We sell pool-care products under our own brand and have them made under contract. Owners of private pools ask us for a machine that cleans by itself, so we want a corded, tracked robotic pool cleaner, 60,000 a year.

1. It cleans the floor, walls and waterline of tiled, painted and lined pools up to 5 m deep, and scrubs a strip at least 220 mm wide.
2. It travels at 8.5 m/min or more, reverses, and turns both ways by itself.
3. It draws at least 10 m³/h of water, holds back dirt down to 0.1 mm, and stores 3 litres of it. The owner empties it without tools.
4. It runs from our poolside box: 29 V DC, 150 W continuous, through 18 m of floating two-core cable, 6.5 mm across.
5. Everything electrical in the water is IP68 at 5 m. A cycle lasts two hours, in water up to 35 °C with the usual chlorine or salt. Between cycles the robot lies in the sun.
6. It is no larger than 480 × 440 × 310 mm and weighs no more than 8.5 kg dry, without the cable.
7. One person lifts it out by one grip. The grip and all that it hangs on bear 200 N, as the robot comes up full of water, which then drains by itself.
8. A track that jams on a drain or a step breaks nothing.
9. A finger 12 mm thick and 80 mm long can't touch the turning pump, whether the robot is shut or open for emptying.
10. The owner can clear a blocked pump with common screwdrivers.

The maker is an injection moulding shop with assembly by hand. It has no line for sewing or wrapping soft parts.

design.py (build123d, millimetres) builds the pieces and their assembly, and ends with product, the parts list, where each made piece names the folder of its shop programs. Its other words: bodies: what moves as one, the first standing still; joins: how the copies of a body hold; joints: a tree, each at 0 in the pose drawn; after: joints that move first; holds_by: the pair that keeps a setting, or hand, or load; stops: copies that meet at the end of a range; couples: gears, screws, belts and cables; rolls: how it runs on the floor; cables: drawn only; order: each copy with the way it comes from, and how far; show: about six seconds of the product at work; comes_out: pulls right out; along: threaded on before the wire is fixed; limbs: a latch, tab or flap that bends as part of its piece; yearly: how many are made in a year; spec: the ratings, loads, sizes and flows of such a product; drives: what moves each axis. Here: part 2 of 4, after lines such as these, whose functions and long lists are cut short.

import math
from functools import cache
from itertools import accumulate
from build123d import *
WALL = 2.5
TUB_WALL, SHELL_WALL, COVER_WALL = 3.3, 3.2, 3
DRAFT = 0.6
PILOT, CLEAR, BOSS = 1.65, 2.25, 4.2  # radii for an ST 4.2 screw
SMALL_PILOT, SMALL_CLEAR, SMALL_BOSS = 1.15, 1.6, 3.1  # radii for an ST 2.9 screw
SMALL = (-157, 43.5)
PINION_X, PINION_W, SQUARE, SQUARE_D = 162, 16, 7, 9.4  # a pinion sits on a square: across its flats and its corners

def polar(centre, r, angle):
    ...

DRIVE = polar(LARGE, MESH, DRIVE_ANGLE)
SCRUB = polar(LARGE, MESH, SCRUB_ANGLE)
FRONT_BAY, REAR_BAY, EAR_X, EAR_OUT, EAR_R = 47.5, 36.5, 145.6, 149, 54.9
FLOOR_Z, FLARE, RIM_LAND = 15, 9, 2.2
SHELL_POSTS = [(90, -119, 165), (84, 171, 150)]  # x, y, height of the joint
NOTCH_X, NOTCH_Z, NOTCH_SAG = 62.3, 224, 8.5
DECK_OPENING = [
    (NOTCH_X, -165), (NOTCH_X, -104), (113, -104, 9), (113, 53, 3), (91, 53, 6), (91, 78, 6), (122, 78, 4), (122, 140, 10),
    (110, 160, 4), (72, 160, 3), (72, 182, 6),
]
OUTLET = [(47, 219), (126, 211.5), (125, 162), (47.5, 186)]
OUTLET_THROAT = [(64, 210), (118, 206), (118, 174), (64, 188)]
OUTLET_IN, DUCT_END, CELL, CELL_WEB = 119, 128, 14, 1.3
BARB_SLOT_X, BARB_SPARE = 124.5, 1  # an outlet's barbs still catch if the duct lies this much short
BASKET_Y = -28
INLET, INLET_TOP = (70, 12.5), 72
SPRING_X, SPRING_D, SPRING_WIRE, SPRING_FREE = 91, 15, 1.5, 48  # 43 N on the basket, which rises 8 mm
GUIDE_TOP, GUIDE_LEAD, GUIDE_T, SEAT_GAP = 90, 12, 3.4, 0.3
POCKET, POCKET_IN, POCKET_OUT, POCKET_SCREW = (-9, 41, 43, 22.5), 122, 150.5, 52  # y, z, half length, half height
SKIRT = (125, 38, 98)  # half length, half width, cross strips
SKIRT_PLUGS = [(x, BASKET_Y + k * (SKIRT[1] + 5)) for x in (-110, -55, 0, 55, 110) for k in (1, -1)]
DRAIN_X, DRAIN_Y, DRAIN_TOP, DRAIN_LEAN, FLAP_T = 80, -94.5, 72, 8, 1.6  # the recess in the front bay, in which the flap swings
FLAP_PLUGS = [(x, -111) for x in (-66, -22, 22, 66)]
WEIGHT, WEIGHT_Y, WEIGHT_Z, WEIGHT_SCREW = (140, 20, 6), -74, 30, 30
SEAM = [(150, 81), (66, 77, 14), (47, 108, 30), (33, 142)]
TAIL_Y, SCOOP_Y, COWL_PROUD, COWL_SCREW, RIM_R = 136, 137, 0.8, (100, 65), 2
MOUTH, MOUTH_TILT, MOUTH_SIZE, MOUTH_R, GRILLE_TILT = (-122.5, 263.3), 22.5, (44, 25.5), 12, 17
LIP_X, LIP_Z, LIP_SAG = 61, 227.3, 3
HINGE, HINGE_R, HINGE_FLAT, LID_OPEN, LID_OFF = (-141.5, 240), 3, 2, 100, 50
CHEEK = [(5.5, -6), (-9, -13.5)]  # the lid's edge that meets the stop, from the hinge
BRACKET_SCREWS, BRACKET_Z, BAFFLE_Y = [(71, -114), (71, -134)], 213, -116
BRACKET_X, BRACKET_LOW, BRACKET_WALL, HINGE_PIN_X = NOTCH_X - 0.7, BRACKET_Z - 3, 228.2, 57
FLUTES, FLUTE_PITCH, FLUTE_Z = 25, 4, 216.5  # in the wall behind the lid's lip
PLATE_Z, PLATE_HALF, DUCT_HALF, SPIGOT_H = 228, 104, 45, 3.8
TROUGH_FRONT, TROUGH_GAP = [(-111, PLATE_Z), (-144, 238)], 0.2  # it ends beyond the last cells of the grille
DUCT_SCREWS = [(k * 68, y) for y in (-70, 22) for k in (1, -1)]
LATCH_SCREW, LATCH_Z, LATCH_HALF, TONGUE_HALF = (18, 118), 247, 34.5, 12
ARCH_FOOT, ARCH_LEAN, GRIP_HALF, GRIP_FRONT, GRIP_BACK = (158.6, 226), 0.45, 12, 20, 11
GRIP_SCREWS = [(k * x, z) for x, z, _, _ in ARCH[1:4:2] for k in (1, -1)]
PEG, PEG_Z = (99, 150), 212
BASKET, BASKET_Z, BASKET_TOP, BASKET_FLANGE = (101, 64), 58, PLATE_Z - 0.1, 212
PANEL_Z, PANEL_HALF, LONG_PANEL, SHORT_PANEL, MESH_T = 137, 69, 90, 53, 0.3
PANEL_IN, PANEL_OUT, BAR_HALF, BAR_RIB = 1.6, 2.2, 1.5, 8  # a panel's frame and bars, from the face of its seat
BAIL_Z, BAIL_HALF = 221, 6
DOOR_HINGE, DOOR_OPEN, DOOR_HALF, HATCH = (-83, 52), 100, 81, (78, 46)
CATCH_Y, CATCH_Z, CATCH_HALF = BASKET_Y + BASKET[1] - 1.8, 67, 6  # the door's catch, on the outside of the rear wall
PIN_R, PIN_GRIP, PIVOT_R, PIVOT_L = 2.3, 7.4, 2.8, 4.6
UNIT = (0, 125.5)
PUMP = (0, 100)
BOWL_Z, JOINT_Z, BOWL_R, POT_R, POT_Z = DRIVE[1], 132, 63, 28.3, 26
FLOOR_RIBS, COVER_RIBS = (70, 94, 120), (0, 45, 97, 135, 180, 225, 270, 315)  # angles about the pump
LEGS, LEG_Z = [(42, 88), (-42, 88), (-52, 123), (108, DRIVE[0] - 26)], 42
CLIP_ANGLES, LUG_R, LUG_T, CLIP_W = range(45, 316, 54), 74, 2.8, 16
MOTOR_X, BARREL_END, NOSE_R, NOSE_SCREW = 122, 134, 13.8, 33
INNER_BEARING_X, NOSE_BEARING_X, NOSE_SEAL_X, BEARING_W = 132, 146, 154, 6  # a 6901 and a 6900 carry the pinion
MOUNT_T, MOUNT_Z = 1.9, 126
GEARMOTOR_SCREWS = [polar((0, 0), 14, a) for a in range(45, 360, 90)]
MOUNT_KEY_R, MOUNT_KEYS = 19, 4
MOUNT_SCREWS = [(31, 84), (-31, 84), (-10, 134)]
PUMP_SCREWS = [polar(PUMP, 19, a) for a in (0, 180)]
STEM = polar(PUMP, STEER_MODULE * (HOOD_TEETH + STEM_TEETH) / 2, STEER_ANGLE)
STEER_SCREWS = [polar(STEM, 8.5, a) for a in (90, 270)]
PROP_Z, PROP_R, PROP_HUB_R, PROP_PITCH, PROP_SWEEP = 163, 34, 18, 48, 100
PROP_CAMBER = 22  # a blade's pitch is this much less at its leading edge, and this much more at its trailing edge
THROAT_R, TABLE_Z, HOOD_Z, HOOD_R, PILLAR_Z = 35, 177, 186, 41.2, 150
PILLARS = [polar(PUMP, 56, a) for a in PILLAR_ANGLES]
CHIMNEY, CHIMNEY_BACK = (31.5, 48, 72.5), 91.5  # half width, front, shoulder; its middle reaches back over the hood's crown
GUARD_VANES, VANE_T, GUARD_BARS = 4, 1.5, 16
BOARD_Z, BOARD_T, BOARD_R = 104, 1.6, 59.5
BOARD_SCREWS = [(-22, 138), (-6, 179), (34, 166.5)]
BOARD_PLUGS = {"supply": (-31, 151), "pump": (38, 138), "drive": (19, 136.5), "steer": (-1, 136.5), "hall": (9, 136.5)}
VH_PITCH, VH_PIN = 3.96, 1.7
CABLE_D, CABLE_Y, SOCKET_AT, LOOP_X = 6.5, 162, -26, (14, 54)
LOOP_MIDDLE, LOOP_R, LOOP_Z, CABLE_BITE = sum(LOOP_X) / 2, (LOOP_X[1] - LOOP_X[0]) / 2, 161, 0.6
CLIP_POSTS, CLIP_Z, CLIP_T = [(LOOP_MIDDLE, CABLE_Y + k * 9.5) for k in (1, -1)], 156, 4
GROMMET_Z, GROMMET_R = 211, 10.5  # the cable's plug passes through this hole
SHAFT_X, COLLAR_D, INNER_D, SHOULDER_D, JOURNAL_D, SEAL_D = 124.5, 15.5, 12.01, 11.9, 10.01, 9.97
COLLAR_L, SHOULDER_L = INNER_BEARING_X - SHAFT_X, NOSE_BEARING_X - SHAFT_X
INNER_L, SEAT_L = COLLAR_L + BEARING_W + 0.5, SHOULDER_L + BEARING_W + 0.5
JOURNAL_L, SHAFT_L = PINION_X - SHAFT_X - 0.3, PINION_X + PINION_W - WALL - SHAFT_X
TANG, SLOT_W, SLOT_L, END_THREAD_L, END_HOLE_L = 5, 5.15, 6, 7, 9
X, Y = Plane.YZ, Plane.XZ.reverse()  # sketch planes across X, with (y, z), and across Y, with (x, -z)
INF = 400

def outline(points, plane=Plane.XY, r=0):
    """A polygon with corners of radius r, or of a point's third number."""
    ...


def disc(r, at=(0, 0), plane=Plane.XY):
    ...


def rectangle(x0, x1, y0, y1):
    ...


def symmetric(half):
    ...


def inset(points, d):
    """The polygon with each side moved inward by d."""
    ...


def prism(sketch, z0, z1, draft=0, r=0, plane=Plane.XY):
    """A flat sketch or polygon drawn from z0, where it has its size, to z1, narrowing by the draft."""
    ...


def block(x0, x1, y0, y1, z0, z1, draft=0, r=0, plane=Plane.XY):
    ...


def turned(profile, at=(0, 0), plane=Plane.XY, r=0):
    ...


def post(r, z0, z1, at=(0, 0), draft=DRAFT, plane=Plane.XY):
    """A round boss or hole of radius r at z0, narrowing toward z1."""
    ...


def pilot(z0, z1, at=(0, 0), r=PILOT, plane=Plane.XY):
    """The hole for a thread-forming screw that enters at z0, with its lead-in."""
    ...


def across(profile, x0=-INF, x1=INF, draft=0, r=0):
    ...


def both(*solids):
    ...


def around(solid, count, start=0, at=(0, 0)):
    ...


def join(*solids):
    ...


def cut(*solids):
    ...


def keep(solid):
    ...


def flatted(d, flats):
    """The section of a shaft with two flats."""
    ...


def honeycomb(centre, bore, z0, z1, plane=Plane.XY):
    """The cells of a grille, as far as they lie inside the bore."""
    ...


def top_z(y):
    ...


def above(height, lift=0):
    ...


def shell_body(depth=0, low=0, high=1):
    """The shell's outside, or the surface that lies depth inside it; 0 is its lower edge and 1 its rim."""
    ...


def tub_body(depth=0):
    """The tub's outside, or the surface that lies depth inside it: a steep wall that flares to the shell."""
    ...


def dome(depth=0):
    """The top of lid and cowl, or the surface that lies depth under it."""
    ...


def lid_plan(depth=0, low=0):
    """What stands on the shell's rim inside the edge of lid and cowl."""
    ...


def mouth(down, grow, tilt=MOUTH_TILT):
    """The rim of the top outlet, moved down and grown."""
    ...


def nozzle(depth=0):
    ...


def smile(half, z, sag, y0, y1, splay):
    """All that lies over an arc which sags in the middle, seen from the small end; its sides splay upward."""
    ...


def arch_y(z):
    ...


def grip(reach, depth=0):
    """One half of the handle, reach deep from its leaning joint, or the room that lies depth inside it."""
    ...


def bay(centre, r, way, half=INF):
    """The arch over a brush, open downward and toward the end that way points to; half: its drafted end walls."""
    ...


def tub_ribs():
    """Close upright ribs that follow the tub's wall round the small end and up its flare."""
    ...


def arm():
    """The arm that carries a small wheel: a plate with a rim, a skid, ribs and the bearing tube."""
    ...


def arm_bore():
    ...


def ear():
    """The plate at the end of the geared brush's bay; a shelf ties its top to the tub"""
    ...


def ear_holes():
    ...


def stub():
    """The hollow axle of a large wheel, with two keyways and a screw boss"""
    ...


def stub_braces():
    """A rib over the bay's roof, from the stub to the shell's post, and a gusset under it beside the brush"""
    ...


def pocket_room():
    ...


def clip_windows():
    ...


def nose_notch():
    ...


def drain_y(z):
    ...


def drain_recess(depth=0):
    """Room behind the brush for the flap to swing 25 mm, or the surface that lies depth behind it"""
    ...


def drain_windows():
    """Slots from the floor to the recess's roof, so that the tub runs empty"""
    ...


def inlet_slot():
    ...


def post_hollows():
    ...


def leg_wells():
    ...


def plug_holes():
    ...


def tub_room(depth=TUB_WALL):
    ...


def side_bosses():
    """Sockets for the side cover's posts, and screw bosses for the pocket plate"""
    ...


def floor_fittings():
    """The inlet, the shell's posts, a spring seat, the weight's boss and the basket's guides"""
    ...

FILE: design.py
def make_chassis():
    """The right half of the tub and its mirror, then what the motor unit needs."""
    low, (y, z, w, h) = FLOOR_Z + TUB_WALL - 1, POCKET
    with BuildPart() as chassis:
        add(tub_body())
        extrude(chassis.faces().sort_by(Axis.Z)[-1], RIM_LAND - 0.1, dir=(0, 0, 1))
        keep(block(0, INF, -INF, INF, FLOOR_Z, INF))
        cut(bay(SMALL, FRONT_BAY, -1), drain_recess(), bay(SCRUB, REAR_BAY, 1))
        join(arm(), ear())
        join(*stub())
        join(*side_bosses())
        cut(tub_room())
        join(block(POCKET_IN - 0.3, POCKET_OUT, y - w - 2.8, y + w + 2.8, FLOOR_Z, z + h + WALL, DRAFT, 3))
        join(*floor_fittings(), *stub_braces())
        cut(
            pocket_room(), arm_bore(), *ear_holes(), *clip_windows(), *drain_windows(), inlet_slot(), *post_hollows(),
            *plug_holes(),
        )
        add(tub_ribs(), clean=False)
        add(chassis.part.mirror(Plane.YZ), clean=False)
        leg = [(0, low), (8.3, low), (7, LEG_Z + 2), (5.2, LEG_Z + 2), (4.6, LEG_Z), (0, LEG_Z)]
        add([turned(leg, at) for at in LEGS], clean=False)
        add([nose_notch(), *leg_wells()], clean=False, mode=Mode.SUBTRACT)
    return chassis.part


def shell_wells():
    return both(
        *[
            turned([(0, z - 0.5), (CLEAR, z - 0.5), (CLEAR, z + WALL), (4.5, z + WALL), (5.5, 250), (0, 250)], (x, y))
            for x, y, z in SHELL_POSTS
        ]
    )


def outlet_window(out=165):
    return across(inset(OUTLET, 2.4), out, 135, r=5)


def shell_notch():
    return smile(NOTCH_X, NOTCH_Z, NOTCH_SAG, -180, -140, 0.8)


def make_shell():
    with BuildPart() as shell:
        add(shell_body())
        fillet(shell.faces().sort_by(Axis.Z)[-1].edges(), 1.8)
        cut(shell_body(SHELL_WALL, -0.03, 1.03).cut(above(top_z, -WALL)))
        # Screw wells, bosses and ribs under the deck
        hanging = [
            turned([(0, 250), (7.9, 250), (6.8, z - 2), (BOSS + 0.6, z - 2), (BOSS, z), (0, z)], (x, y)) for x, y, z in SHELL_POSTS
        ]
        hanging += [post(BOSS + 0.1, 245, 216, COWL_SCREW), *[post(BOSS + 0.3, 250, BRACKET_Z, at) for at in BRACKET_SCREWS]]
        hanging += [
            block(x - 1, x + 1, PEG[1] + 10.5, 200, 225, 211, DRAFT) & shell_body(SHELL_WALL / 2) for x in (PEG[0] - 8, PEG[0] + 8)
        ]
        join(*both(*[s.cut(above(top_z, -1)) for s in hanging]))
        cut(prism(symmetric(DECK_OPENING), 250, 200) & above(top_z, -WALL - 0.5), shell_notch())
        cut(
            *shell_wells(),
            *both(
                outlet_window(),
                pilot(top_z(COWL_SCREW[1]), 215, COWL_SCREW),
                *[pilot(BRACKET_Z, top_z(y) - 2.2, (x, y)) for x, y in BRACKET_SCREWS],
            ),
        )
    return shell.part


def outlet_barbs():
    """Two stepped barbs on the spigot catch in slots of the pump duct; the upper step catches where the lower one can't reach."""
    near, far = BARB_SLOT_X - 0.1, BARB_SLOT_X - BARB_SPARE
    barb = [
        (OUTLET_IN + 1, 1.5), (DUCT_END, 1.5), (DUCT_END, 2.37), (near, 2.37), (near, 2.8), (far, 2.8), (far, 3.15),
        (far - 0.8, 3.15),
    ]
    return [prism([(x, y + out * way) for x, out in barb], 194, 202) for (y, _), way in zip(OUTLET_THROAT, (-1, 1))]


OUTLET_FACE = Plane((148.6, 88, 192), x_dir=(0, 1, 0), z_dir=(1, 0.02, 0.26))  # lies on the shell


def outlet_ring(shape, d, r, sink):
    """The shape as seen along X, moved inward by d, on the outlet's face sunk by so much."""
    plane = OUTLET_FACE.offset(-sink * OUTLET_FACE.z_dir.X)
    spots = [plane.to_local_coords(plane.intersect(Axis((0, y, z), (1, 0, 0)))) for y, z in inset(shape, d)]
    return outline([(p.X, p.Y) for p in spots], plane, r).outer_wire()


def outlet_throat(x, d):
    return outline(inset(OUTLET_THROAT, d), X.offset(x), 5 - d).outer_wire()


def outlet_mouth():
    """The funnel and the cells of a side outlet."""
    rings = [outlet_ring(OUTLET_THROAT, 0, 5, 6.5), outlet_ring(OUTLET, 3.6, 4.5, -1.2), outlet_ring(OUTLET, 2, 5, -4)]
    return [
        Solid.make_loft(rings, ruled=True),
        *honeycomb((91, 197), across(inset(OUTLET_THROAT, 0.3), 152, 128, DRAFT, 4.7), 152, 128, X),
    ]


def make_right_outlet():
    rings = [outlet_ring(OUTLET_THROAT, -2.2, 7, 9), outlet_ring(OUTLET, 2.8, 5, 3.6), outlet_ring(OUTLET, 2.65, 5, -4)]
    mouth_, *cells = outlet_mouth()
    with BuildPart() as outlet:
        add((across(OUTLET, 135, 165, r=7) & shell_body(-1.6)).cut(shell_body(-0.1)))
        join(Solid.make_loft([outlet_throat(OUTLET_IN, -1.9), *rings], ruled=True) & shell_body(-0.8))
        cut(mouth_)
        cut(Solid.make_loft([outlet_throat(OUTLET_IN - 1, -0.2), outlet_ring(OUTLET_THROAT, 0.2, 4.8, 10.5)], ruled=True))
        cut(*cells)
        join(*outlet_barbs())
    return outlet.part


def make_left_outlet():
    with BuildPart() as outlet:
        add(make_right_outlet())
        mirror(about=Plane.YZ, mode=Mode.REPLACE)
    return outlet.part


def keyhole(out=64):
    """The lid leaves its flatted pins through this slot when it is half open, far from its stop"""
    y, z = HINGE
    slot = block(y - HINGE_FLAT - 0.2, y + HINGE_FLAT + 0.2, z - 14, z, 55, out, plane=X)
    return post(HINGE_R + 0.15, 55, out, HINGE, 0, X).fuse(slot)


def cowl_side(depth=0):
    """The plan of one of the cowl's shoulders, depth inside the seam."""
    return inset([*SEAM, (33, 200), (150, 200)], depth)


def grille_cells():
    y, z = MOUTH
    bore = Solid.make_loft([mouth(2.5, -5.2, GRILLE_TILT), mouth(14, -5.5, GRILLE_TILT)], ruled=True)
    return honeycomb((0, y + 3.5), bore, z + 8, z - 24)


def funnel(depth=0):
    return Solid.make_loft(
        [mouth(1 - 2 * depth, -0.7 - depth), mouth(5.5, -2.3 - depth, GRILLE_TILT), mouth(10.5 - depth, -2.6 - depth, GRILLE_TILT)],
        ruled=True,
    )


def lid_room(depth=WALL):
    room = dome(depth).fuse(nozzle(depth)) & lid_plan(depth, -30).fuse(
        block(depth + 0.1 - LIP_X, LIP_X - depth - 0.1, -170, -120, 205, 290, DRAFT)
    )
    return room & shell_body(depth, 0.4, 1.6)


def behind_cheeks():
    corners = (CHEEK[1], CHEEK[0], (7, 8), (22, 8), (22, -40), (CHEEK[1][0], -40))
    return both(across([(HINGE[0] + u, HINGE[1] + v) for u, v in corners], 50, 90))


def lip():
    """The part of the lid that hangs down into the shell's notch."""
    return smile(LIP_X, LIP_Z, LIP_SAG, -170, -125, -0.8).cut(*behind_cheeks())


def rim_edges(cover):
    """The long edges in which the dome meets the upright rim."""
    middles = [(edge, edge @ 0.5) for edge in cover.edges() if edge.length > 40]
    return [edge for edge, p in middles if abs(p.X) > 115 and p.Y < 135 and p.Z > top_z(p.Y) + 1]


def baffle():
    """A rib beside the duct, down to the deck and the hinge bracket, which keeps unfiltered water out"""
    deck = top_z(BAFFLE_Y) + 0.2
    face = [
        (DUCT_HALF - 0.2, -270), (DUCT_HALF + 0.3, -BRACKET_WALL - 0.3), (BRACKET_X - 0.5, -BRACKET_WALL - 0.3),
        (BRACKET_X - 0.3, -deck), (125, -deck), (125, -270),
    ]
    return prism(face, -INF, INF, plane=Y) & block(0, 130, BAFFLE_Y, BAFFLE_Y + 2.4, 270, 220, DRAFT)


def make_lid():
    with BuildPart() as lid:
        add(dome())
        join(nozzle())
        keep(lid_plan().fuse(lip()))
        keep(shell_body(0, 0.5, 1.5))
        fillet(rim_edges(lid), RIM_R)
        cut(lid_room().cut(*both(baffle())))
        join(*both(baffle() & block(0, BRACKET_X - 0.2, -INF, INF, 0, top_z(BAFFLE_Y) + 2)))
        cut(*both(prism(cowl_side(-0.8), 215, 280)), block(-50, 50, TAIL_Y, 200, 215, 280))
        # The outlet: a funnel sunk into the nozzle, with a honeycomb at its foot
        join(funnel())
        cut(Solid.make_loft([mouth(-1, -1.4), mouth(4.5, -4.7, GRILLE_TILT)], ruled=True))
        cut(*grille_cells())
        # Bosses for the duct and the latch
        bosses = [(at, PLATE_Z + WALL) for at in DUCT_SCREWS] + [
            ((k * LATCH_SCREW[0], LATCH_SCREW[1]), LATCH_Z + WALL) for k in (1, -1)
        ]
        join(*[post(BOSS + 0.3, 275, low, at).cut(pilot(low, 275, at)) & dome(1.2) for at, low in bosses])
        cut(*both(keyhole()))
    return lid.part


def crown_room():
    """Where the manifold's dome rises into the back of the lid's duct"""
    return cupola(HOOD_R + 1.2 + WALL, HOOD_Z - 1, PUMP)


def make_lid_duct():
    """Closes the basket, and leads the jet from the chimney to the top outlet"""
    z, back, ((knee, _), (front, rise)) = PLATE_Z, CHIMNEY_BACK, TROUGH_FRONT
    trough = [(back + 3, z), *TROUGH_FRONT, (front + 0.5, 280), (back + 2.4, 280)]
    with BuildPart() as duct:
        add(block(-PLATE_HALF, PLATE_HALF, -95, 49, z, z + WALL, r=8))
        outer = across(trough) & prism(symmetric([(DUCT_HALF, -z), (DUCT_HALF - 0.6, -281)]), -INF, INF, plane=Y)
        join(outer & dome(WALL + TROUGH_GAP).fuse(nozzle(WALL + TROUGH_GAP)))
        inner = across([(back, z + WALL), (knee + 0.4, z + WALL), (front + 2.7, rise + 1.8), (front + 2.2, 280), (back + 0.6, 280)])
        cut(inner & prism(symmetric([(DUCT_HALF - 2.7, -z), (DUCT_HALF - 2.1, -281)]), -INF, INF, plane=Y))
        cut(Solid.make_loft([mouth(-3, 2), mouth(5.5, -1.7, GRILLE_TILT), mouth(11, -2.1, GRILLE_TILT)], ruled=True))  # clears the funnel
        cut(prism(chimney_plan(), z - 1, z + WALL, r=2), *[post(CLEAR, z - 1, z + 4, at, 0) for at in DUCT_SCREWS])
        cut(crown_room())
        join(*both(*[block(DUCT_HALF - 1.5, 100, y - 0.9, y + 0.9, z + 1, z + 7, 1) for y in (-86, -24, 38)]))
        # A tapered spigot enters the basket's rim, and keeps it shut when the basket is drawn down on to its seats
        rim = inset(rectangle(-BASKET[0], BASKET[0], BASKET_Y - BASKET[1], BASKET_Y + BASKET[1]), WALL + 0.2)
        join(prism(rim, z, z - SPIGOT_H, 9, 3).cut(prism(inset(rim, 2.2), z - SPIGOT_H - 0.1, z, 1, 1)))
    return duct.part


def make_latch():
    """A wall that closes the lid's tail, with a spring tongue that hooks under the cowl"""
    y, z, catch = TAIL_Y, LATCH_Z, top_z(SCOOP_Y + 2) - 0.15
    with BuildPart() as latch:
        add(block(-LATCH_SCREW[0] - 10, LATCH_SCREW[0] + 10, LATCH_SCREW[1] - 7, y - 1, z, z + WALL))
        join(
            block(-LATCH_HALF, LATCH_HALF, y - 2, y, z + WALL, catch - 5.5, 0.55),
            block(-LATCH_HALF, LATCH_HALF, y - 2, y, z + WALL, z + 14, 1) & dome(WALL + 0.5),
        )
        join(
            across(
                [
                    (y - 1, catch), (SCOOP_Y + 1.6, catch), (SCOOP_Y + 1.6, catch - 0.8), (y - 0.5, catch - 5.4),
                    (y - 1, catch - 5.4),
                ],
                1 - TONGUE_HALF,
                TONGUE_HALF - 1,
            )
        )
        cut(
            *both(
                post(CLEAR, z - 1, z + 4, LATCH_SCREW, 0),
                block(TONGUE_HALF, TONGUE_HALF + 1.4, y - 4, y + 4, catch - 6, z, 0.55),
            )
        )
    return latch.part


def stop_face():
    """Where the lid's cheek comes to rest when it is wide open: the upper and the lower end."""
    a, b = (Vector(*HINGE) + Vector(*p).rotate(Axis.Z, LID_OPEN) for p in CHEEK)
    return [tuple(a + (b - a) * f)[:2] for f in (0.45, 0.95)]


def under_pins():
    """The windows in the bracket's floor through which the mould reaches the pins and the stops."""
    spans = [(HINGE[0] - HINGE_R, HINGE[0] + HINGE_R), (stop_face()[0][0], stop_face()[1][0] + 2.5)]
    return both(
        *[block(HINGE_PIN_X - 0.1, BRACKET_X + 0.4, y0 - 0.1, y1 + 0.1, BRACKET_LOW - 1, BRACKET_Z + 0.1) for y0, y1 in spans]
    )


def make_hinge_bracket():
    """The dark trough behind the lid's lip, with the hinge pins and the stops."""
    x, low, back = BRACKET_X, BRACKET_LOW, BAFFLE_Y + 2.8
    floor = [(x + 3, -170), (x + 3, -141), (77, -141, 5), (77, -108, 5), (x + 3, -108, 2), (x + 3, back)]
    with BuildPart() as bracket:
        extrude(outline(symmetric(floor), Plane.XY.offset(low)), BRACKET_Z - low, dir=(0, 0, 1))
        join(block(-x - 2, x + 2, BAFFLE_Y, back, low, BRACKET_WALL, DRAFT))
        flutes = [FLUTE_PITCH * (k - (FLUTES - 1) / 2) for k in range(FLUTES)]
        cut(*[block(u - 1.1, u + 1.1, BAFFLE_Y - 1, BAFFLE_Y + 1.2, BRACKET_WALL + 1, FLUTE_Z, DRAFT) for u in flutes])
        # Cheeks, pins, stops and screw holes
        join(*both(block(x - 0.25, x + 3, -170, back, low, 250, DRAFT).cut(above(top_z, -WALL - 0.2))))
        keep(shell_body(SHELL_WALL + 0.3))
        flats = [polar(polar(HINGE, u, LID_OFF), v, LID_OFF + 90) for u, v in rectangle(-HINGE_FLAT, HINGE_FLAT, -5, 5)]
        pin = post(HINGE_R, HINGE_PIN_X, x + 1, HINGE, 0, X) & across(flats)
        (y0, z0), (y1, z1) = stop_face()
        stop = across([(y0, z0), (y1, z1), (y1 + 2.5, z1), (y1 + 2.4, z0)], HINGE_PIN_X, x + 1)
        join(*both(pin, stop))
        cut(*under_pins(), *both(*[post(CLEAR, low - 1, BRACKET_Z + 1, at, 0) for at in BRACKET_SCREWS]))
    return bracket.part


def scoop(depth=0):
    """The hand room under the handle."""
    deck = lambda y: top_z(y) + WALL - depth
    return across([(SCOOP_Y - depth, deck(SCOOP_Y - depth), 1 + depth), (230, deck(230)), (230, 290), (SCOOP_Y - 12 - depth, 290)])


def cowl_wells():
    pegs = both(turned([(0, PEG_Z - 3), (CLEAR, PEG_Z - 3), (CLEAR, PEG_Z), (BOSS, PEG_Z), (BOSS + 0.25, 229), (0, 229)], PEG))
    return [
        *pegs,
        turned(
            [
                (0, GROMMET_Z - 3), (GROMMET_R, GROMMET_Z - 3), (GROMMET_R, GROMMET_Z), (GROMMET_R + 2.5, GROMMET_Z),
                (GROMMET_R + 3.2, 229), (0, 229),
            ],
            (LOOP_X[1], CABLE_Y),
        ),
    ]


def ledge(depth=0):
    """The step of a shoulder that lies under the lid's edge and closes the seam, or the room inside it."""
    step = prism(cowl_side(depth - 3.6), 222 - depth, 280, 1.5) & dome(WALL + 0.3 + depth) & lid_plan(WALL + 0.4 + depth, -8)
    return step & block(0, INF, 0, TAIL_Y - 2.6 - depth, 200, 280, DRAFT)


def cowl_room(depth=WALL):
    inside = (dome(depth - COWL_PROUD) & lid_plan(depth, -8)).cut(block(-INF, INF, SCOOP_Y - depth + 1, INF, 0, INF))
    return both((prism(cowl_side(depth), 221, 280, 1.5) & inside).fuse(ledge(depth)).cut(scoop(depth)))


COWL_SEAT = top_z(COWL_SCREW[1]) + 3.2


TOE_HALF, TOE_END = 6, 15


def toe_windows():
    x, y = PEG
    window = block(x - TOE_HALF - 0.4, x + TOE_HALF + 0.4, y + 2, y + TOE_END + 0.5, 229, 215, DRAFT) & above(top_z, -WALL - 0.3)
    return both(window.cut(post(6.1, 214, 230, PEG)))


def make_cowl():
    x, y = PEG
    deck = [(0, SCOOP_Y), (40, SCOOP_Y), (50, 100), (49, 54, 3), (111, 54, 5), (111, 86), (122, 130), (122, 200)]
    shoulder = prism(cowl_side(), 222, 280, 1.5)
    with BuildPart() as cowl:
        add(both(shoulder & dome(-COWL_PROUD)))
        ridge = shoulder.cut(prism(cowl_side(2.4), 221, 281, 1.5)) & block(20, 70, 96, 150, 240, 280)
        join(*both(ridge & dome(-COWL_PROUD).rotate(Axis((0, 100, 262), (1, 0, 0)), 3)))
        # Deck under the handle, and flanges and ledges under the lid
        join(*both(ledge() & above(top_z, -1)))
        join((prism(symmetric(deck), 210, 240) & above(top_z, -1)).cut(above(top_z, WALL + 0.5)))
        cut(scoop())
        keep(lid_plan())
        cut(*cowl_room())
        # Wells for the handle and the grommet, screw seats, and toes that hook under the shell's deck
        wells = [*both(post(6.9, 228, PEG_Z - WALL, PEG)), post(GROMMET_R + 5.8, 228, GROMMET_Z - WALL, (LOOP_X[1], CABLE_Y), 2.5)]
        side = [(y, 230), (y + TOE_END, 230), (y + TOE_END, 215), (y + 7, PEG_Z - WALL), (y, PEG_Z - WALL)]
        toe = across(side) & block(x - TOE_HALF, x + TOE_HALF, y + 2, y + TOE_END, 221, 205, DRAFT)
        hollow = block(x - TOE_HALF + 3, x + TOE_HALF - 3, y + 6, y + TOE_END + 1, 205, 216.5, DRAFT)
        toe = toe.cut(above(top_z, -WALL - 0.3), hollow)  # a channel, as deep as the well
        join(*[well.cut(above(top_z, 1)) for well in wells], *both(toe, post(6, COWL_SEAT - 2, COWL_SEAT + 0.4, COWL_SCREW)))
        cut(*cowl_wells(), *toe_windows(), *both(post(CLEAR, 220, 240, COWL_SCREW, 0), post(4.6, 240, COWL_SEAT, COWL_SCREW)))
    return cowl.part


def make_handle():
    """The front half of the carrying handle, with a sole and a peg under each leg."""
    with BuildPart() as handle:
        add(grip(-GRIP_FRONT))
        keep(above(top_z, WALL))
        cut(grip(-GRIP_FRONT, 2.4) & above(top_z, WALL + 3))
        for x, z in GRIP_SCREWS:
            y = arch_y(z)
            join(
                post(
                    SMALL_BOSS + 0.2, y - 22, y - 4, (x, -z), plane=Y,
                ).cut(pilot(y - 4, y - 22, (x, -z), SMALL_PILOT, Y)) & grip(-GRIP_FRONT, 1.2)
            )
        join(*both(post(BOSS, 230, PEG_Z, PEG).cut(above(top_z, WALL + 1))))
        cut(*both(pilot(PEG_Z, 226, PEG)))
    return handle.part


def grip_wells():
    return [
        turned(
            [
                (0, arch_y(z) - 4.5), (SMALL_CLEAR, arch_y(z) - 4.5), (SMALL_CLEAR, arch_y(z) - 2), (3.1, arch_y(z) - 2),
                (3.4, arch_y(z) + 20), (0, arch_y(z) + 20),
            ],
            (x, -z),
            Y,
        )
        for x, z in GRIP_SCREWS
    ]


def make_handle_back():
    with BuildPart() as back:
        add(grip(GRIP_BACK))
        cut(grip(GRIP_BACK, 2.4))
        keep(above(top_z, WALL + 0.1))
        for x, z in GRIP_SCREWS:
            y = arch_y(z)
            join(post(5.2, y + 18, y - 4, (x, -z), plane=Y) & grip(GRIP_BACK, 1.2).fuse(post(6, y + 4, y - 5, (x, -z), plane=Y)))
        cut(*grip_wells())
    return back.part


# ---- Small pieces of the tub
def make_pocket_plate():
    """z = 0 lies on the pocket's rim; two cranked ears reach the screw bosses."""
    _, _, w, h = POCKET
    crank = [(w, 1), (w + WALL, 1), (w + WALL + 0.2, 7), (POCKET_SCREW + 6, 7), (POCKET_SCREW + 6, 9.2), (w + 0.2, 9.2)]
    with BuildPart() as plate:
        extrude(outline(rectangle(-w - WALL, w + WALL, -h - 2, h + 2), r=4), 2.2)
        join(*both(prism([(x, -z) for x, z in crank], -8, 8, plane=Y) & block(0, POCKET_SCREW + 5.5, -7, 7, 0, 10, DRAFT, 5)))
        rim = block(-w + 0.6, w - 0.6, -h + 0.6, h - 0.6, 0.5, -1.5, r=3)
        join(rim.cut(block(-w + 2.4, w - 2.4, -h + 2.4, h - 2.4, 0, -2, r=1.5)))
        cut(*both(post(CLEAR, 6, 10, (POCKET_SCREW, 0), 0)))
    return plate.part


def make_float():
    _, _, w, h = POCKET
    with BuildPart() as foam:
        extrude(
            outline(rectangle(-w + 0.2, w - 0.2, -h + 0.2, h - 0.2), r=4), POCKET_OUT - POCKET_IN - WALL - 1.5, dir=(0, 0, -1),
            taper=1,
        )
        fillet(foam.faces().sort_by(Axis.Z)[0].edges(), 3)
    return foam.part


def make_trim_weight():
    """Draws the weight under water to the middle of the tracks."""
    with BuildPart() as weight:
        Box(*WEIGHT, align=(Align.CENTER, Align.CENTER, Align.MIN))
        with Locations((WEIGHT_SCREW, 0, WEIGHT[2]), (-WEIGHT_SCREW, 0, WEIGHT[2])):
            Hole(CLEAR)
    return weight.part


def plug(z0, z1, at):
    """A rubber stud with a barbed head over z1."""
    return turned([(0, z0), (1.95, z0), (1.95, z1), (2.7, z1), (2.7, z1 + 0.8), (1.2, z1 + 4), (0, z1 + 4)], at)


def make_skirt():
    """Slit strips round the inlet, which draw the water along the floor."""
    length, width, cross = SKIRT
    with BuildPart() as skirt:
        for k in (1, -1):
            y = BASKET_Y + k * width
            add(block(-length, length, *sorted((y - k, y + 9 * k)), FLOOR_Z - 2, FLOOR_Z))
            join(block(k * cross - 4, k * cross + 4, BASKET_Y - width, BASKET_Y + width, FLOOR_Z - 2, FLOOR_Z))
            join(*[block(x + 0.5, x + 24.5, y - 0.9, y + 0.9, FLOOR_Z - 1, 3, 1.5) for x in range(-length, length, 25)])
            join(
                *[
                    block(k * cross - 0.9, k * cross + 0.9, BASKET_Y + s + 0.5, BASKET_Y + s + 23.5, FLOOR_Z - 1, 3, 1.5)
                    for s in (-36, -12, 12)
                ]
            )
        join(*[plug(FLOOR_Z - 1, FLOOR_Z + TUB_WALL, at) for at in SKIRT_PLUGS])
    return skirt.part


def flap_face(depth=0):
    """The corner between the recess's wall and roof, or the line that lies depth inside the flap."""
    top = DRAIN_TOP - depth
    return [(drain_y(FLOOR_Z - 1) - depth, FLOOR_Z - 1), (drain_y(top) - depth, top), (FLAP_PLUGS[0][1] - 5, top)]


def make_drain_flap():
    """Suction holds it on the drain windows; the water inside pushes it open when the robot is lifted out."""
    with BuildPart() as flap:
        add(across([*flap_face(), *flap_face(FLAP_T)[::-1]], 1.5 - DRAIN_X, DRAIN_X - 1.5))
        join(*[plug(DRAIN_TOP - 1, DRAIN_TOP + TUB_WALL, at) for at in FLAP_PLUGS])
    return flap.part


# ---- Filter basket
def basket_box(depth, z0, z1, r=0):
    """The basket's drafted outside from z0 down to z1, or the room that lies depth inside it."""
    w, h = (half - depth - (BASKET_TOP - z0) * math.tan(math.radians(DRAFT)) for half in BASKET)
    return block(-w, w, BASKET_Y - h, BASKET_Y + h, z0, z1, DRAFT, r)


def panel_seats():
    """The outer face of each of the four walls at the middle of its window, with the window's half width."""
    w, h = (half - (BASKET_TOP - PANEL_Z) * math.tan(math.radians(DRAFT)) for half in BASKET)
    out = lambda a: Vector(*polar((0, 0), 1, a), -math.tan(math.radians(DRAFT)))
    seat = lambda a, d: Plane((*polar((0, BASKET_Y), d, a), PANEL_Z), x_dir=polar((0, 0), 1, a + 90), z_dir=out(a))
    return [(seat(90, h), LONG_PANEL), (seat(270, h), LONG_PANEL), (seat(0, w), SHORT_PANEL), (seat(180, w), SHORT_PANEL)]


def basket_windows():
    return [block(-half, half, -PANEL_HALF, PANEL_HALF, 2, -WALL - 0.5, plane=seat) for seat, half in panel_seats()]

def bail_holes(r, inner, outer):
    return [post(r, BASKET_Y + k * inner, BASKET_Y + k * outer, (0, -BAIL_Z), 0, Y) for k in (1, -1)]


def door_holes(r, inner, outer):
    return both(post(r, inner, outer, DOOR_HINGE, 0, X))


def make_basket():
    (w, h), (y, z) = BASKET, DOOR_HINGE
    with BuildPart() as basket:
        add(basket_box(0, BASKET_FLANGE + 1, BASKET_Z, 5))
        join(block(-w, w, BASKET_Y - h, BASKET_Y + h, BASKET_FLANGE + 1, BASKET_TOP, DRAFT, 5))
        join(block(-w - 10, w + 10, BASKET_Y - h - 8, BASKET_Y + h + 8, BASKET_FLANGE, BASKET_FLANGE + WALL, r=8))
        lug = across(
            [(y - 6, BASKET_Z + 1), (y - 5.6, z - 5.5, 5), (y + 5.6, z - 5.5, 5), (y + 6, BASKET_Z + 1)],
            DOOR_HALF + 0.5,
            DOOR_HALF + 4.5,
        )
        join(*both(lug & block(DOOR_HALF + 0.5, DOOR_HALF + 4.5, -INF, INF, BASKET_Z + 1, z - 6, DRAFT)))
        for k in (1, -1):  # the bail's stops
            join(
                block(
                    -BAIL_HALF - 4, 0.12 - BAIL_HALF, *sorted((BASKET_Y + k * (h - 1), BASKET_Y + k * (h + 4))), BASKET_FLANGE + 1,
                    BAIL_Z + 6, DRAFT,
                )
            )
        catch = [(-1, 0), (2.1, 0), (2.1, -0.8), (0, -5), (-1, -5)]
        join(across([(CATCH_Y + u, CATCH_Z + v) for u, v in catch]) & block(-CATCH_HALF, CATCH_HALF, 0, 50, CATCH_Z, 50, DRAFT))
        cut(basket_box(WALL, BASKET_TOP + 1, BASKET_Z + WALL, 2.5))
        cut(
            *basket_windows(),
            block(-HATCH[0], HATCH[0], BASKET_Y - HATCH[1], BASKET_Y + HATCH[1], BASKET_Z - 1, BASKET_Z + 4, r=3),
        )
        cut(*bail_holes(PIN_R + 0.03, h - 3.5, h + 1), *door_holes(PIVOT_R + 0.15, DOOR_HALF - 1, DOOR_HALF + 6))
    return basket.part


def make_bail():
    """The basket's handle, folded flat round its collar."""
    w, h = BASKET[0] + 1.5, BASKET[1] + 0.5
    shape = [(-8, h), (w, h, 5), (w, -h, 5), (-8, -h), (-8, -h - 4), (w + 5.5, -h - 4, 9), (w + 5.5, h + 4, 9), (-8, h + 4)]
    with BuildPart() as bail:
        extrude(
            outline([(x, BASKET_Y + y, *r) for x, y, *r in shape], Plane.XY.offset(BAIL_Z)), BAIL_HALF - 0.05, both=True, taper=1,
        )
        corners = block(
            -10, 0, -BAIL_Z - 8, -BAIL_Z + 8, -INF, INF, plane=Y,
        ).cut(post(BAIL_HALF - 0.1, -INF, INF, (0, -BAIL_Z), 0, Y))
        cut(
            *[
                block(w + 1.9, w + 3.6, BASKET_Y - h + 6, BASKET_Y + h - 6, BAIL_Z + k * BAIL_HALF, BAIL_Z + k * 1.2, 1.5)
                for k in (1, -1)
            ]
        )
        cut(corners, *bail_holes(PIVOT_R + 0.15, h - 1, h + 5))
    return bail.part


def door_collar(grow, z0, z1):
    return block(-INLET[0] - grow, INLET[0] + grow, BASKET_Y - INLET[1] - grow, BASKET_Y + INLET[1] + grow, z0, z1, DRAFT, grow + 2)


DOOR_TOP, DOOR_EDGE, DOOR_LATCH_Z, DOOR_LATCH_TOP, DOOR_LATCH_HALF = BASKET_Z - 0.2, CATCH_Y - 4, 42, 76, 12
DOOR_RIM_Z = 45
DOOR_LEDGE_Z = INLET_TOP + SEAT_GAP - (BASKET_Z - DOOR_TOP)  # the inlet holds the door shut when the basket is on its seats
VALVE_PLUGS = [(x, BASKET_Y + k * (INLET[1] + 11)) for x in (-55, 0, 55) for k in (1, -1)]


def latch_eye(out=CATCH_Y + 5):
    return block(-CATCH_HALF - 0.5, CATCH_HALF + 0.5, -CATCH_Z - 0.1, 6 - CATCH_Z, CATCH_Y - 1, out, plane=Y)


def make_door():
    """The basket's rimmed bottom, which laps the hatch, with a collar whose ledge lands on the inlet, two knuckles and a U-spring latch."""
    (y, z), low, edge, bend = DOOR_HINGE, DOOR_TOP - WALL, DOOR_EDGE, DOOR_LATCH_Z
    heel = polar(DOOR_HINGE, (BASKET_Z - z) * math.sqrt(2), 135 + DOOR_OPEN)
    with BuildPart() as door:
        add(block(-DOOR_HALF, DOOR_HALF, y, edge, low, DOOR_TOP))
        join(door_collar(5.5, low + 1, DOOR_TOP + 18))
        knuckle = across([(y + 14, DOOR_TOP), (y - 5.2, DOOR_TOP, 5.2), heel, (y + 6, z - 5), (y + 14, low)])
        join(*both(knuckle & block(DOOR_HALF - WALL, DOOR_HALF, -INF, INF, DOOR_TOP, 40, DRAFT)))
        rim = rectangle(-DOOR_HALF, DOOR_HALF, y + 7, edge)
        join(prism(rim, low, DOOR_RIM_Z, DRAFT).cut(prism(inset(rim, WALL), low, DOOR_RIM_Z - 1, -DRAFT)))
        cut(door_collar(3.1, low - 1, DOOR_LEDGE_Z), door_collar(0, DOOR_LEDGE_Z - 1, DOOR_TOP + 19))
        cut(*door_holes(PIN_R + 0.03, DOOR_HALF - 3.5, DOOR_HALF + 1))
        cut(*[post(2, low - 1, DOOR_TOP + 1, at, 0) for at in VALVE_PLUGS])
        spring = [
            (edge - 2.7, low + 1), (edge - 2.5, bend, 3.5), (CATCH_Y + 2.3, bend, 3.5), (CATCH_Y + 2.65, CATCH_Z + 4),
            (CATCH_Y + 4.6, DOOR_LATCH_TOP), (CATCH_Y + 2.9, DOOR_LATCH_TOP), (CATCH_Y + 0.7, CATCH_Z + 3),
            (CATCH_Y + 0.4, bend + 2.2, 1.4), (edge + 0.15, bend + 2.2, 1.4), (edge, low + 1),
        ]
        join(across(spring) & block(-DOOR_LATCH_HALF, DOOR_LATCH_HALF, -INF, INF, DOOR_LATCH_TOP, 30, DRAFT))
        cut(latch_eye())
    return door.part


def valve_body(depth, z0, z1):
    rows = [(z0, 6.5, 6.5), (DOOR_TOP + 18, 6.3, 6.3), (DOOR_TOP + 40, 5.5, -1), (z1, 5, -5)]
    sections = [
        outline(
            rectangle(
                -INLET[0] - w + depth, INLET[0] + w - depth, BASKET_Y - INLET[1] - h + depth, BASKET_Y + INLET[1] + h - depth,
            ),
            Plane.XY.offset(z),
            7.2 - depth if h < 0 else 8.5 - depth,
        ).outer_wire()
        for z, w, h in rows
    ]
    return Solid.make_loft(sections, ruled=True)


VALVE_Z = (DOOR_TOP, DOOR_TOP + 58)


def make_inlet_valve():
    """A soft sleeve, buttoned to the door; the flow opens it and water that runs back presses it shut. Moulded for a sewn one"""
    reach = INLET[1] + 15
    with BuildPart() as valve:
        add(valve_body(0, *VALVE_Z))
        join(block(-62, 62, BASKET_Y - reach, BASKET_Y + reach, DOOR_TOP, DOOR_TOP + 1.8, r=4))
        cut(valve_body(1.15, VALVE_Z[0] - 0.5, VALVE_Z[1] + 0.5))
        join(*[plug(DOOR_TOP - 1, DOOR_TOP + WALL, at).mirror(Plane.XY.offset(DOOR_TOP)) for at in VALVE_PLUGS])
    return valve.part


def panel_barbs(half):
    return [(x, k) for x in (-half / 2, half / 2) for k in (1, -1)]


def filter_mesh(half):
    with BuildPart() as mesh:
        extrude(outline(rectangle(-half + 2, half - 2, -PANEL_HALF + 2, PANEL_HALF - 2), r=1), MESH_T, dir=(0, 0, -1))
    return mesh.part


def filter_panel(half, columns):
    """A frame and ribbed bars moulded through the mesh; it snaps into its window from inside, so that the flow seats it on z = 0."""
    h, catch = PANEL_HALF, -WALL - 0.15
    uprights = [2 * half * (k / columns - 0.5) for k in range(1, columns)]
    with BuildPart() as panel:
        extrude(outline(rectangle(-half - 2.5, half + 2.5, -h - 2.5, h + 2.5), r=2), PANEL_IN, dir=(0, 0, 1))
        join(block(-half + 0.15, half - 0.15, -h + 0.15, h - 0.15, 0, -PANEL_OUT))
        cut(block(-half + 5, half - 5, -h + 5, h - 5, 2, -3, r=2))
        bars = [(-half + 4, half - 4, -BAR_HALF, BAR_HALF), *[(x - BAR_HALF, x + BAR_HALF, -h + 4, h - 4) for x in uprights]]
        join(*[block(*bar, 0, z, DRAFT) for bar in bars for z in (PANEL_IN, -PANEL_OUT)])
        ramps = across([(-h - 1, 0), (h + 1, 0), (h + 1 - BAR_RIB, BAR_RIB), (BAR_RIB - h - 1, BAR_RIB)])
        join(*[ramps & block(x - BAR_HALF, x + BAR_HALF, -h, h, 0, BAR_RIB, DRAFT) for x in uprights])
        for x, k in panel_barbs(half):
            barb = [(h - 1.7, -2), (h + 0.7, -2), (h + 0.7, catch - 0.5), (h - 0.7, catch - 2.4), (h - 1.6, catch - 2.4)]
            window = [(h - 0.2, catch), (h + 3, catch), (h + 3, 2), (h - 0.3, 2)]
            join(across([(k * y, z) for y, z in barb], x - 5, x + 5))
            cut(across([(k * y, z) for y, z in window], x - 5.5, x + 5.5))
        cut(filter_mesh(half))
    return panel.part


def make_long_panel():
    return filter_panel(LONG_PANEL, 4)


def make_short_panel():
    return filter_panel(SHORT_PANEL, 3)


def make_long_mesh():
    return filter_mesh(LONG_PANEL)


def make_short_mesh():
    return filter_mesh(SHORT_PANEL)


def make_pivot_pin():
    """A journal and a split end with a barb, for the bail and the door; its head stands on z = 0."""
    journal = [(0, 1.8), (4.4, 1.8), (4.8, 0), (PIVOT_R, 0), (PIVOT_R, -PIVOT_L)]
    barb = [
        (PIN_R, -PIVOT_L), (PIN_R, -PIN_GRIP), (PIN_R + 0.4, -PIN_GRIP), (PIN_R + 0.4, -PIN_GRIP - 0.5), (1.8, -PIN_GRIP - 2.5),
        (0, -PIN_GRIP - 2.5),
    ]
    with BuildPart() as pin:
        revolve(outline([*journal, *barb], Plane.XZ), Axis.Z)
        cut(block(-4, 4, -0.6, 0.6, -0.8, -PIN_GRIP - 3))
    return pin.part


def make_spring():
    """Pushes the basket against the lid, and up when the lid opens."""
    with BuildPart() as spring:
        revolve(outline(rectangle(SPRING_D / 2 - SPRING_WIRE, SPRING_D / 2, 0, BASKET_Z - FLOOR_Z - TUB_WALL), Plane.XZ), Axis.Z)
    return spring.part


# ---- Sealed motor unit
GLAND_LEAD, NOSE_LEAD, LEAD_SLOPE = 2.5, 1.8, 0.36  # 20 degree lead-ins, whose mouths are wider than the O-rings
GLAND_Z, GLAND_R, SPIGOT_R = JOINT_Z - GLAND_LEAD - 4.4, BOWL_R + 2.6, BOWL_R - 0.15
NOSE_GLAND_X = BARREL_END - NOSE_LEAD - 3.4
BEARING_SEAT, INNER_SEAT = 10.98, 11.98  # radii for the 22 and 24 mm bearings, bored after moulding
SEAL_SEAT = 10.9  # radius for the 22 mm seals
NOSE_SCREWS = [(DRIVE[0] + k * NOSE_SCREW, DRIVE[1]) for k in (1, -1)]


def clip_lugs(z0, z1, edge=BOWL_R + 1):
    lug = block(edge, LUG_R, -CLIP_W / 2 - 1, CLIP_W / 2 + 1, z0, z1)
    return [lug.rotate(Axis.Z, a).moved(Pos(*UNIT)) for a in CLIP_ANGLES]


def spokes(angles, r, z0, z1):
    """Ribs that run out from the pump's axis and carry the water's pressure at 5 m."""
    return [block(r, 100, -1.05, 1.05, z0, z1, DRAFT).rotate(Axis.Z, a).moved(Pos(*PUMP)) for a in angles]


def bowl_room():
    bowl = [
        (0, BOWL_Z + WALL), (BOWL_R - 0.6, BOWL_Z + WALL, 1.5), (BOWL_R, GLAND_Z), (GLAND_R - 0.04, GLAND_Z),
        (GLAND_R, JOINT_Z - GLAND_LEAD), (GLAND_R + LEAD_SLOPE * GLAND_LEAD, JOINT_Z), (0, JOINT_Z),
    ]
    return [
        turned(bowl, UNIT),
        post(POT_R, BOWL_Z + 4, POT_Z, PUMP),
        post(POT_R + 1.2, BOWL_Z + 3, BOWL_Z, PUMP, 25),
        *[post(2.2, BOWL_Z + 4, LEG_Z + 17, at) for at in LEGS],
    ]


def barrel_room():
    profile = [
        (0, 24), (20.3, 24), (21.4, MOTOR_X), (23.1, MOTOR_X), (23.2, NOSE_GLAND_X), (25, NOSE_GLAND_X),
        (25, BARREL_END - NOSE_LEAD), (25 + LEAD_SLOPE * NOSE_LEAD, BARREL_END), (0, BARREL_END),
    ]
    return turned(profile, DRIVE, X)


def make_housing():
    """A round bowl with a pot for the pump motor and a barrel for the drive."""
    with BuildPart() as housing:
        add(
            turned(
                [
                    (0, BOWL_Z), (BOWL_R + 1.9, BOWL_Z), (BOWL_R + WALL, GLAND_Z - 4), (GLAND_R + WALL, GLAND_Z - 1),
                    (GLAND_R + WALL + 0.08, JOINT_Z), (0, JOINT_Z),
                ],
                UNIT,
            )
        )
        join(post(POT_R + WALL, BOWL_Z + 1, POT_Z - WALL, PUMP), *clip_lugs(JOINT_Z - LUG_T, JOINT_Z))
        join(*clip_lugs(JOINT_Z - LUG_T - 0.5, JOINT_Z - LUG_T, LUG_R - 2))  # beads for the clips
        barrel = turned(
            [
                (0, 21), (22.8, 21.6), (23.9, MOTOR_X - 5), (25.6, MOTOR_X - 2), (25.7, NOSE_GLAND_X - 4),
                (27.5, NOSE_GLAND_X - 1.5), (27.5, BARREL_END), (0, BARREL_END),
            ],
            DRIVE,
            X,
        )
        join(barrel.cut(post(BOWL_R, BOWL_Z + 1, JOINT_Z, UNIT, 0)), *[post(4.6, BOWL_Z + 1, LEG_Z, at, 0.55) for at in LEGS])
        for at in NOSE_SCREWS:
            join(
                post(BOSS, BARREL_END - 14, BARREL_END, at, 0, X),
                block(BARREL_END - 14, BARREL_END, *sorted((at[0], (at[0] + 2 * DRIVE[0]) / 3)), DRIVE[1] - 1.5, DRIVE[1] + 1.5),
            )
        cut(*bowl_room())
        join(
            *[
                rib & post(BOWL_R + 0.5, BOWL_Z, JOINT_Z, UNIT, 0)
                for rib in spokes(FLOOR_RIBS, POT_R + 1.5, BOWL_Z + 1, BOWL_Z + WALL + 8)
            ]
        )
        join(*[post(SMALL_BOSS + 0.3, BOWL_Z + 1, BOARD_Z, at) for at in BOARD_SCREWS])
        cut(*[pilot(BOARD_Z, BOWL_Z + 4, at, SMALL_PILOT) for at in BOARD_SCREWS])
        cut(
            barrel_room(),
            *[pilot(LEG_Z, LEG_Z + 14.5, at) for at in LEGS],
            *[pilot(BARREL_END, BARREL_END - 15, at, plane=X) for at in NOSE_SCREWS],
        )
    return housing.part


COVER_TOP, PUMP_BEARING_Z, PUMP_SEAL_Z, STEM_SEAL_Z = JOINT_Z + LUG_T, JOINT_Z, JOINT_Z + 9, JOINT_Z + LUG_T
STEM_GUIDE_Z = MOUNT_Z + MOUNT_T + 0.3


def make_housing_cover(stock=0):
    """Carries both upright motors, their seals, the cable's socket and the pump; stock: what the mould leaves in the bearing's seat."""
    mount, bearing, seal = MOUNT_Z + MOUNT_T, BEARING_SEAT - stock, SEAL_SEAT
    with BuildPart() as cover:
        rim = [
            (SPIGOT_R - 2.3, JOINT_Z), (SPIGOT_R - 2.15, GLAND_Z - 3), (SPIGOT_R - 0.8, GLAND_Z - 3), (SPIGOT_R - 0.3, GLAND_Z - 2),
            (SPIGOT_R - 0.25, GLAND_Z), (SPIGOT_R - 0.04, GLAND_Z + 0.5), (SPIGOT_R, JOINT_Z - GLAND_LEAD),
            (GLAND_R - 0.2, JOINT_Z - GLAND_LEAD), (GLAND_R - 0.15, JOINT_Z), (GLAND_R + WALL, JOINT_Z),
            (GLAND_R + WALL, COVER_TOP),
        ]
        add(turned([(0, JOINT_Z), *rim, (0, COVER_TOP)], UNIT))
        join(*clip_lugs(JOINT_Z, COVER_TOP))
        taper = turned(
            [
                (0, JOINT_Z), (GLAND_R + 1.5, JOINT_Z), (GLAND_R + 1.5, COVER_TOP + 0.5), (BOWL_R - 12, COVER_TOP + 9),
                (0, COVER_TOP + 9),
            ],
            UNIT,
        )
        join(*[rib & taper for rib in spokes(COVER_RIBS, 12.5, JOINT_Z + 1, COVER_TOP + 8)])
        # Upright bars under the throat keep fingers from the propeller when the basket is out
        bar = block(THROAT_R - 4, THROAT_R + 3, PUMP[1] - 1.2, PUMP[1] + 1.2, JOINT_Z + 1, PROP_Z - 11.5, DRAFT)
        join(*around(bar, GUARD_BARS, at=PUMP))
        join(post(13.8, JOINT_Z + 1, PUMP_SEAL_Z + 7, PUMP), post(8.5, JOINT_Z + 1, STEM_SEAL_Z + 6, STEM))
        join(
            *[post(BOSS, JOINT_Z + 1, PILLAR_Z, at) for at in PILLARS],
            *[post(BOSS + 0.4, JOINT_Z + 1, CLIP_Z, at) for at in CLIP_POSTS],
        )
        join(*[post(SMALL_BOSS, JOINT_Z + 1, z, at) for at in MOUNT_SCREWS for z in (mount, mount + 11.5)])
        join(post(4.8, JOINT_Z + 1, STEM_GUIDE_Z, STEM))  # centres the steering shaft in its seal
        bite = LOOP_Z - LOOP_R - CABLE_D / 2 + CABLE_BITE + 0.2  # two ribs, on which the clip presses the cable
        join(*[block(LOOP_MIDDLE + u - 1, LOOP_MIDDLE + u + 1, CABLE_Y - 9, CABLE_Y + 9, JOINT_Z + 1, bite, DRAFT) for u in (-3, 3)])
        z0, z1, z2 = PUMP_BEARING_Z, PUMP_SEAL_Z, STEM_SEAL_Z
        cut(
            turned(
                [
                    (0, z0), (11.4, z0), (bearing, z0 + 0.5 + 1.2 * stock), (bearing, z0 + 7), (9.4, z0 + 7), (9.4, z1), (seal, z1),
                    (seal, z1 + 6.4), (11.5, z1 + 7), (0, z1 + 7),
                ],
                PUMP,
            )
        )
        guide = [(0, STEM_GUIDE_Z), (2.6, STEM_GUIDE_Z), (2.1, STEM_GUIDE_Z + 0.6), (2.16, z2)]
        cut(turned([*guide, (5.9, z2), (5.9, z2 + 5.5), (6.4, z2 + 6), (0, z2 + 6)], STEM))
        cut(
            *[pilot(PILLAR_Z, COVER_TOP, at) for at in PILLARS],
            *[pilot(CLIP_Z, COVER_TOP + 2, at) for at in CLIP_POSTS],
            *[pilot(mount, mount + 9.2, at, SMALL_PILOT) for at in MOUNT_SCREWS],
        )
        cut(prism(flatted(16.2, 15), JOINT_Z - 1, COVER_TOP + 1, plane=Plane((SOCKET_AT, CABLE_Y, 0))))
    return cover.part


def make_housing_clip():
    """Snaps over a pair of lugs, either way up; X points outward, and the joint is y = 0."""
    t = LUG_T
    jaw = [(0.1, t + 0.55), (-2.1, t + 0.55), (-2.1, t), (-3, t), (-5.4, t + 0.9), (-5.4, t + 3), (2.1, t + 3, 2)]
    shape = [*jaw, *[(x, -y, *r) for x, y, *r in jaw[::-1]]]
    with BuildPart() as clip:
        loft([outline(inset(shape, 0.01 * abs(z)), Plane.XY.offset(z)) for z in (-CLIP_W / 2, 0, CLIP_W / 2)], ruled=True)
    return clip.part


def make_nose(stock=0):
    """Closes the barrel, and carries the output shaft's two bearings and its seal; z is the robot's x."""
    z0, mouth_, seat, end = MOTOR_X + MOUNT_T, INNER_BEARING_X - 0.5, NOSE_BEARING_X, NOSE_SEAL_X + 7
    land, flange, step = BARREL_END - NOSE_LEAD, BARREL_END + 3, INNER_BEARING_X + BEARING_W + 0.3
    with BuildPart() as nose:
        boss = [(0, mouth_), (14.6, mouth_), (14.7, BARREL_END)]
        spigot = [(20.5, BARREL_END), (20.7, z0), (22.4, z0), (22.95, z0 + 0.8), (23.05, land), (24.85, land), (24.9, BARREL_END)]
        tube = [(14.7, flange), (14.6, step + 1), (NOSE_R, step + 2.5), (NOSE_R - 0.22, end), (0, end)]
        revolve(outline([*boss, *spigot, (27.5, BARREL_END), (27.5, flange), *tube], Plane.XZ), Axis.Z)
        join(*both(prism([(24, -8), (NOSE_SCREW + 5.5, -5, 5), (NOSE_SCREW + 5.5, 5, 5), (24, 8)], BARREL_END, flange)))
        shield = prism([(-NOSE_R, 4), (NOSE_R, 4), (NOSE_R, 18.4), (-NOSE_R, 24.8)], flange - 1, NOSE_SEAL_X - 2, DRAFT)
        inside = prism([(-NOSE_R + 2, 0), (NOSE_R - 2, 0), (NOSE_R - 2, 16.8), (-NOSE_R + 2, 22.3)], NOSE_SEAL_X, flange, DRAFT)
        join(shield.cut(inside))
        # Four pegs on ribs take the gearmotor's torque
        rib = block(MOUNT_KEY_R - 1.6, 21.5, -1.6, 1.6, BARREL_END + 1, z0, DRAFT)
        peg = turned([(0, z0 + 1), (1.42, z0 + 1), (1.42, z0 - 1.3), (1, z0 - 1.8), (0, z0 - 1.8)], (MOUNT_KEY_R, 0))
        join(*around(rib.fuse(peg), MOUNT_KEYS))
        inner, outer, shoulder = INNER_SEAT - stock, BEARING_SEAT - stock, seat + BEARING_W
        bore = [
            (0, mouth_), (12.4, mouth_), (inner, INNER_BEARING_X + 1.2 * stock), (inner - stock / 4, step), (11.25, step),
            (11.15, seat - 0.5), (outer, seat + 1.5 * stock), (outer - stock / 4, shoulder), (9.4, shoulder), (9.4, NOSE_SEAL_X),
            (SEAL_SEAT, NOSE_SEAL_X), (SEAL_SEAT, end - 0.6), (11.5, end), (0, end),
        ]
        cut(turned(bore), *both(post(CLEAR, BARREL_END - 1, flange + 1, (NOSE_SCREW, 0), 0)))
    return nose.part


DRIVE_MOUNT_D = 46
DRIVE_MOUNT_HOLES = [
    (22.1, (0, 0)), *[(3.2, at) for at in GEARMOTOR_SCREWS],
    *[(3, polar((0, 0), MOUNT_KEY_R, 360 * k / MOUNT_KEYS)) for k in range(MOUNT_KEYS)],
]
PUMP_MOUNT = [(38, 77, 6), (38, 92, 6), (20, 124, 8), (-4, 141, 5), (-57, 139, 8), (-57, 114, 8), (-38, 94, 8), (-38, 77, 6)]
PUMP_MOUNT_HOLES = [
    (22.1, PUMP), (7.1, STEM), *[(4.3, at) for at in PUMP_SCREWS], *[(3.2, at) for at in (*STEER_SCREWS, *MOUNT_SCREWS)],
]


def motor_mount(face, holes):
    with BuildPart() as mount:
        extrude(face, MOUNT_T, dir=(0, 0, 1))
        for d, at in holes:
            with Locations((*at, MOUNT_T)):
                Hole(d / 2)
    return mount.part


def make_drive_mount():
    return motor_mount(disc(DRIVE_MOUNT_D / 2), DRIVE_MOUNT_HOLES)


def make_pump_mount():
    return motor_mount(outline(PUMP_MOUNT), PUMP_MOUNT_HOLES)


def make_output_shaft():
    """A slot that floats on the gearmotor's tang, two bearing seats, a ground track for the lip seal, and a square for the pinion."""
    collar, inner, shoulder, journal, seal, end = (d / 2 for d in (COLLAR_D, INNER_D, SHOULDER_D, JOURNAL_D, SEAL_D, SQUARE_D))
    profile = [
        (0, 0), (collar - 0.4, 0), (collar, 0.4), (collar, COLLAR_L), (inner, COLLAR_L), (inner, INNER_L), (shoulder, INNER_L + 0.5),
        (shoulder, SHOULDER_L), (journal, SHOULDER_L), (journal, SEAT_L), (seal, SEAT_L + 0.5), (seal, JOURNAL_L - 1.2),
        (end, JOURNAL_L), (end, SHAFT_L - 0.4), (end - 0.4, SHAFT_L), (0, SHAFT_L),
    ]
    tapped_hole = [
        (0, SHAFT_L), (1.5, SHAFT_L), (1.5, SHAFT_L - END_THREAD_L), (1.25, SHAFT_L - END_THREAD_L), (1.25, SHAFT_L - END_HOLE_L),
        (0, SHAFT_L - END_HOLE_L - 0.45),
    ]
    with BuildPart() as shaft:
        revolve(outline(profile, Plane.XZ), Axis.Z)
        cut(*around(block(SQUARE / 2, 6, -6, 6, JOURNAL_L, SHAFT_L), 4))
        cut(turned(tapped_hole), block(-SLOT_W / 2, SLOT_W / 2, -COLLAR_D, COLLAR_D, 0, SLOT_L))
    return shaft.part


BOARD_EDGE = [
    (-28, 131.5), (54, 131.5), polar(UNIT, BOARD_R, 22), polar(UNIT, BOARD_R, 50), polar(UNIT, BOARD_R, 76),
    polar(UNIT, BOARD_R, 102), polar(UNIT, BOARD_R, 130), (-44, 160), (-44, 147), (-28, 143),
]


def make_board():
    with BuildPart() as board:
        extrude(outline(BOARD_EDGE), BOARD_T, dir=(0, 0, 1))
        with Locations(*[(*at, BOARD_T) for at in BOARD_SCREWS]):
            Hole(SMALL_CLEAR)
        with Locations(*[(*BOARD_PLUGS[name], BOARD_T) for name in ("supply", "pump")]), GridLocations(VH_PITCH, 0, 2, 1):
            Hole(VH_PIN / 2)
    return board.part


# ---- Pump and jet steering
PROP_HUB = (PUMP_SEAL_Z + 9, PROP_Z + 11)
PUMP_FLATS_Z, PUMP_END = PROP_HUB[0] + 2, PROP_HUB[1] - WALL - MOUNT_Z


def blade_z(a):
    """The height of a blade's middle surface, a degrees ahead of its middle."""
    return PROP_Z - (PROP_PITCH - PROP_CAMBER * a / PROP_SWEEP) * a / 360


def helicoid(r0, r1, low, high, edge=1):
    """A strip that winds round Z like a blade; low and high are taken from its middle surface, and thin to edge at its ends."""
    sections = []
    for k in range(7):
        u = k / 3 - 1
        a, thick = u * PROP_SWEEP / 2, 1 - (1 - edge) * u * u
        corners = ((r0, low[0]), (r1, low[1]), (r1, high[1]), (r0, high[0]))
        sections.append(Wire.make_polygon([(*polar((0, 0), r, a), blade_z(a) + h * thick) for r, h in corners]))
    return Solid.make_loft(sections)


def under_blades():
    """What lies under the blades' middle surface, and under the ramps between them, where the mould parts."""
    half = PROP_SWEEP / 2
    ends = [
        [(*polar((0, 0), r, a), z + h) for r, h in ((2, -60), (2 * PROP_R, -60), (2 * PROP_R, 0), (2, 0))]
        for a, z in ((half, blade_z(half)), (120 - half, blade_z(-half)))
    ]
    ramp = Solid.make_loft([Wire.make_polygon(end) for end in ends], ruled=True)
    return [*around(helicoid(2, 2 * PROP_R, (-60, -60), (0, 0)), 3), *around(ramp, 3)]
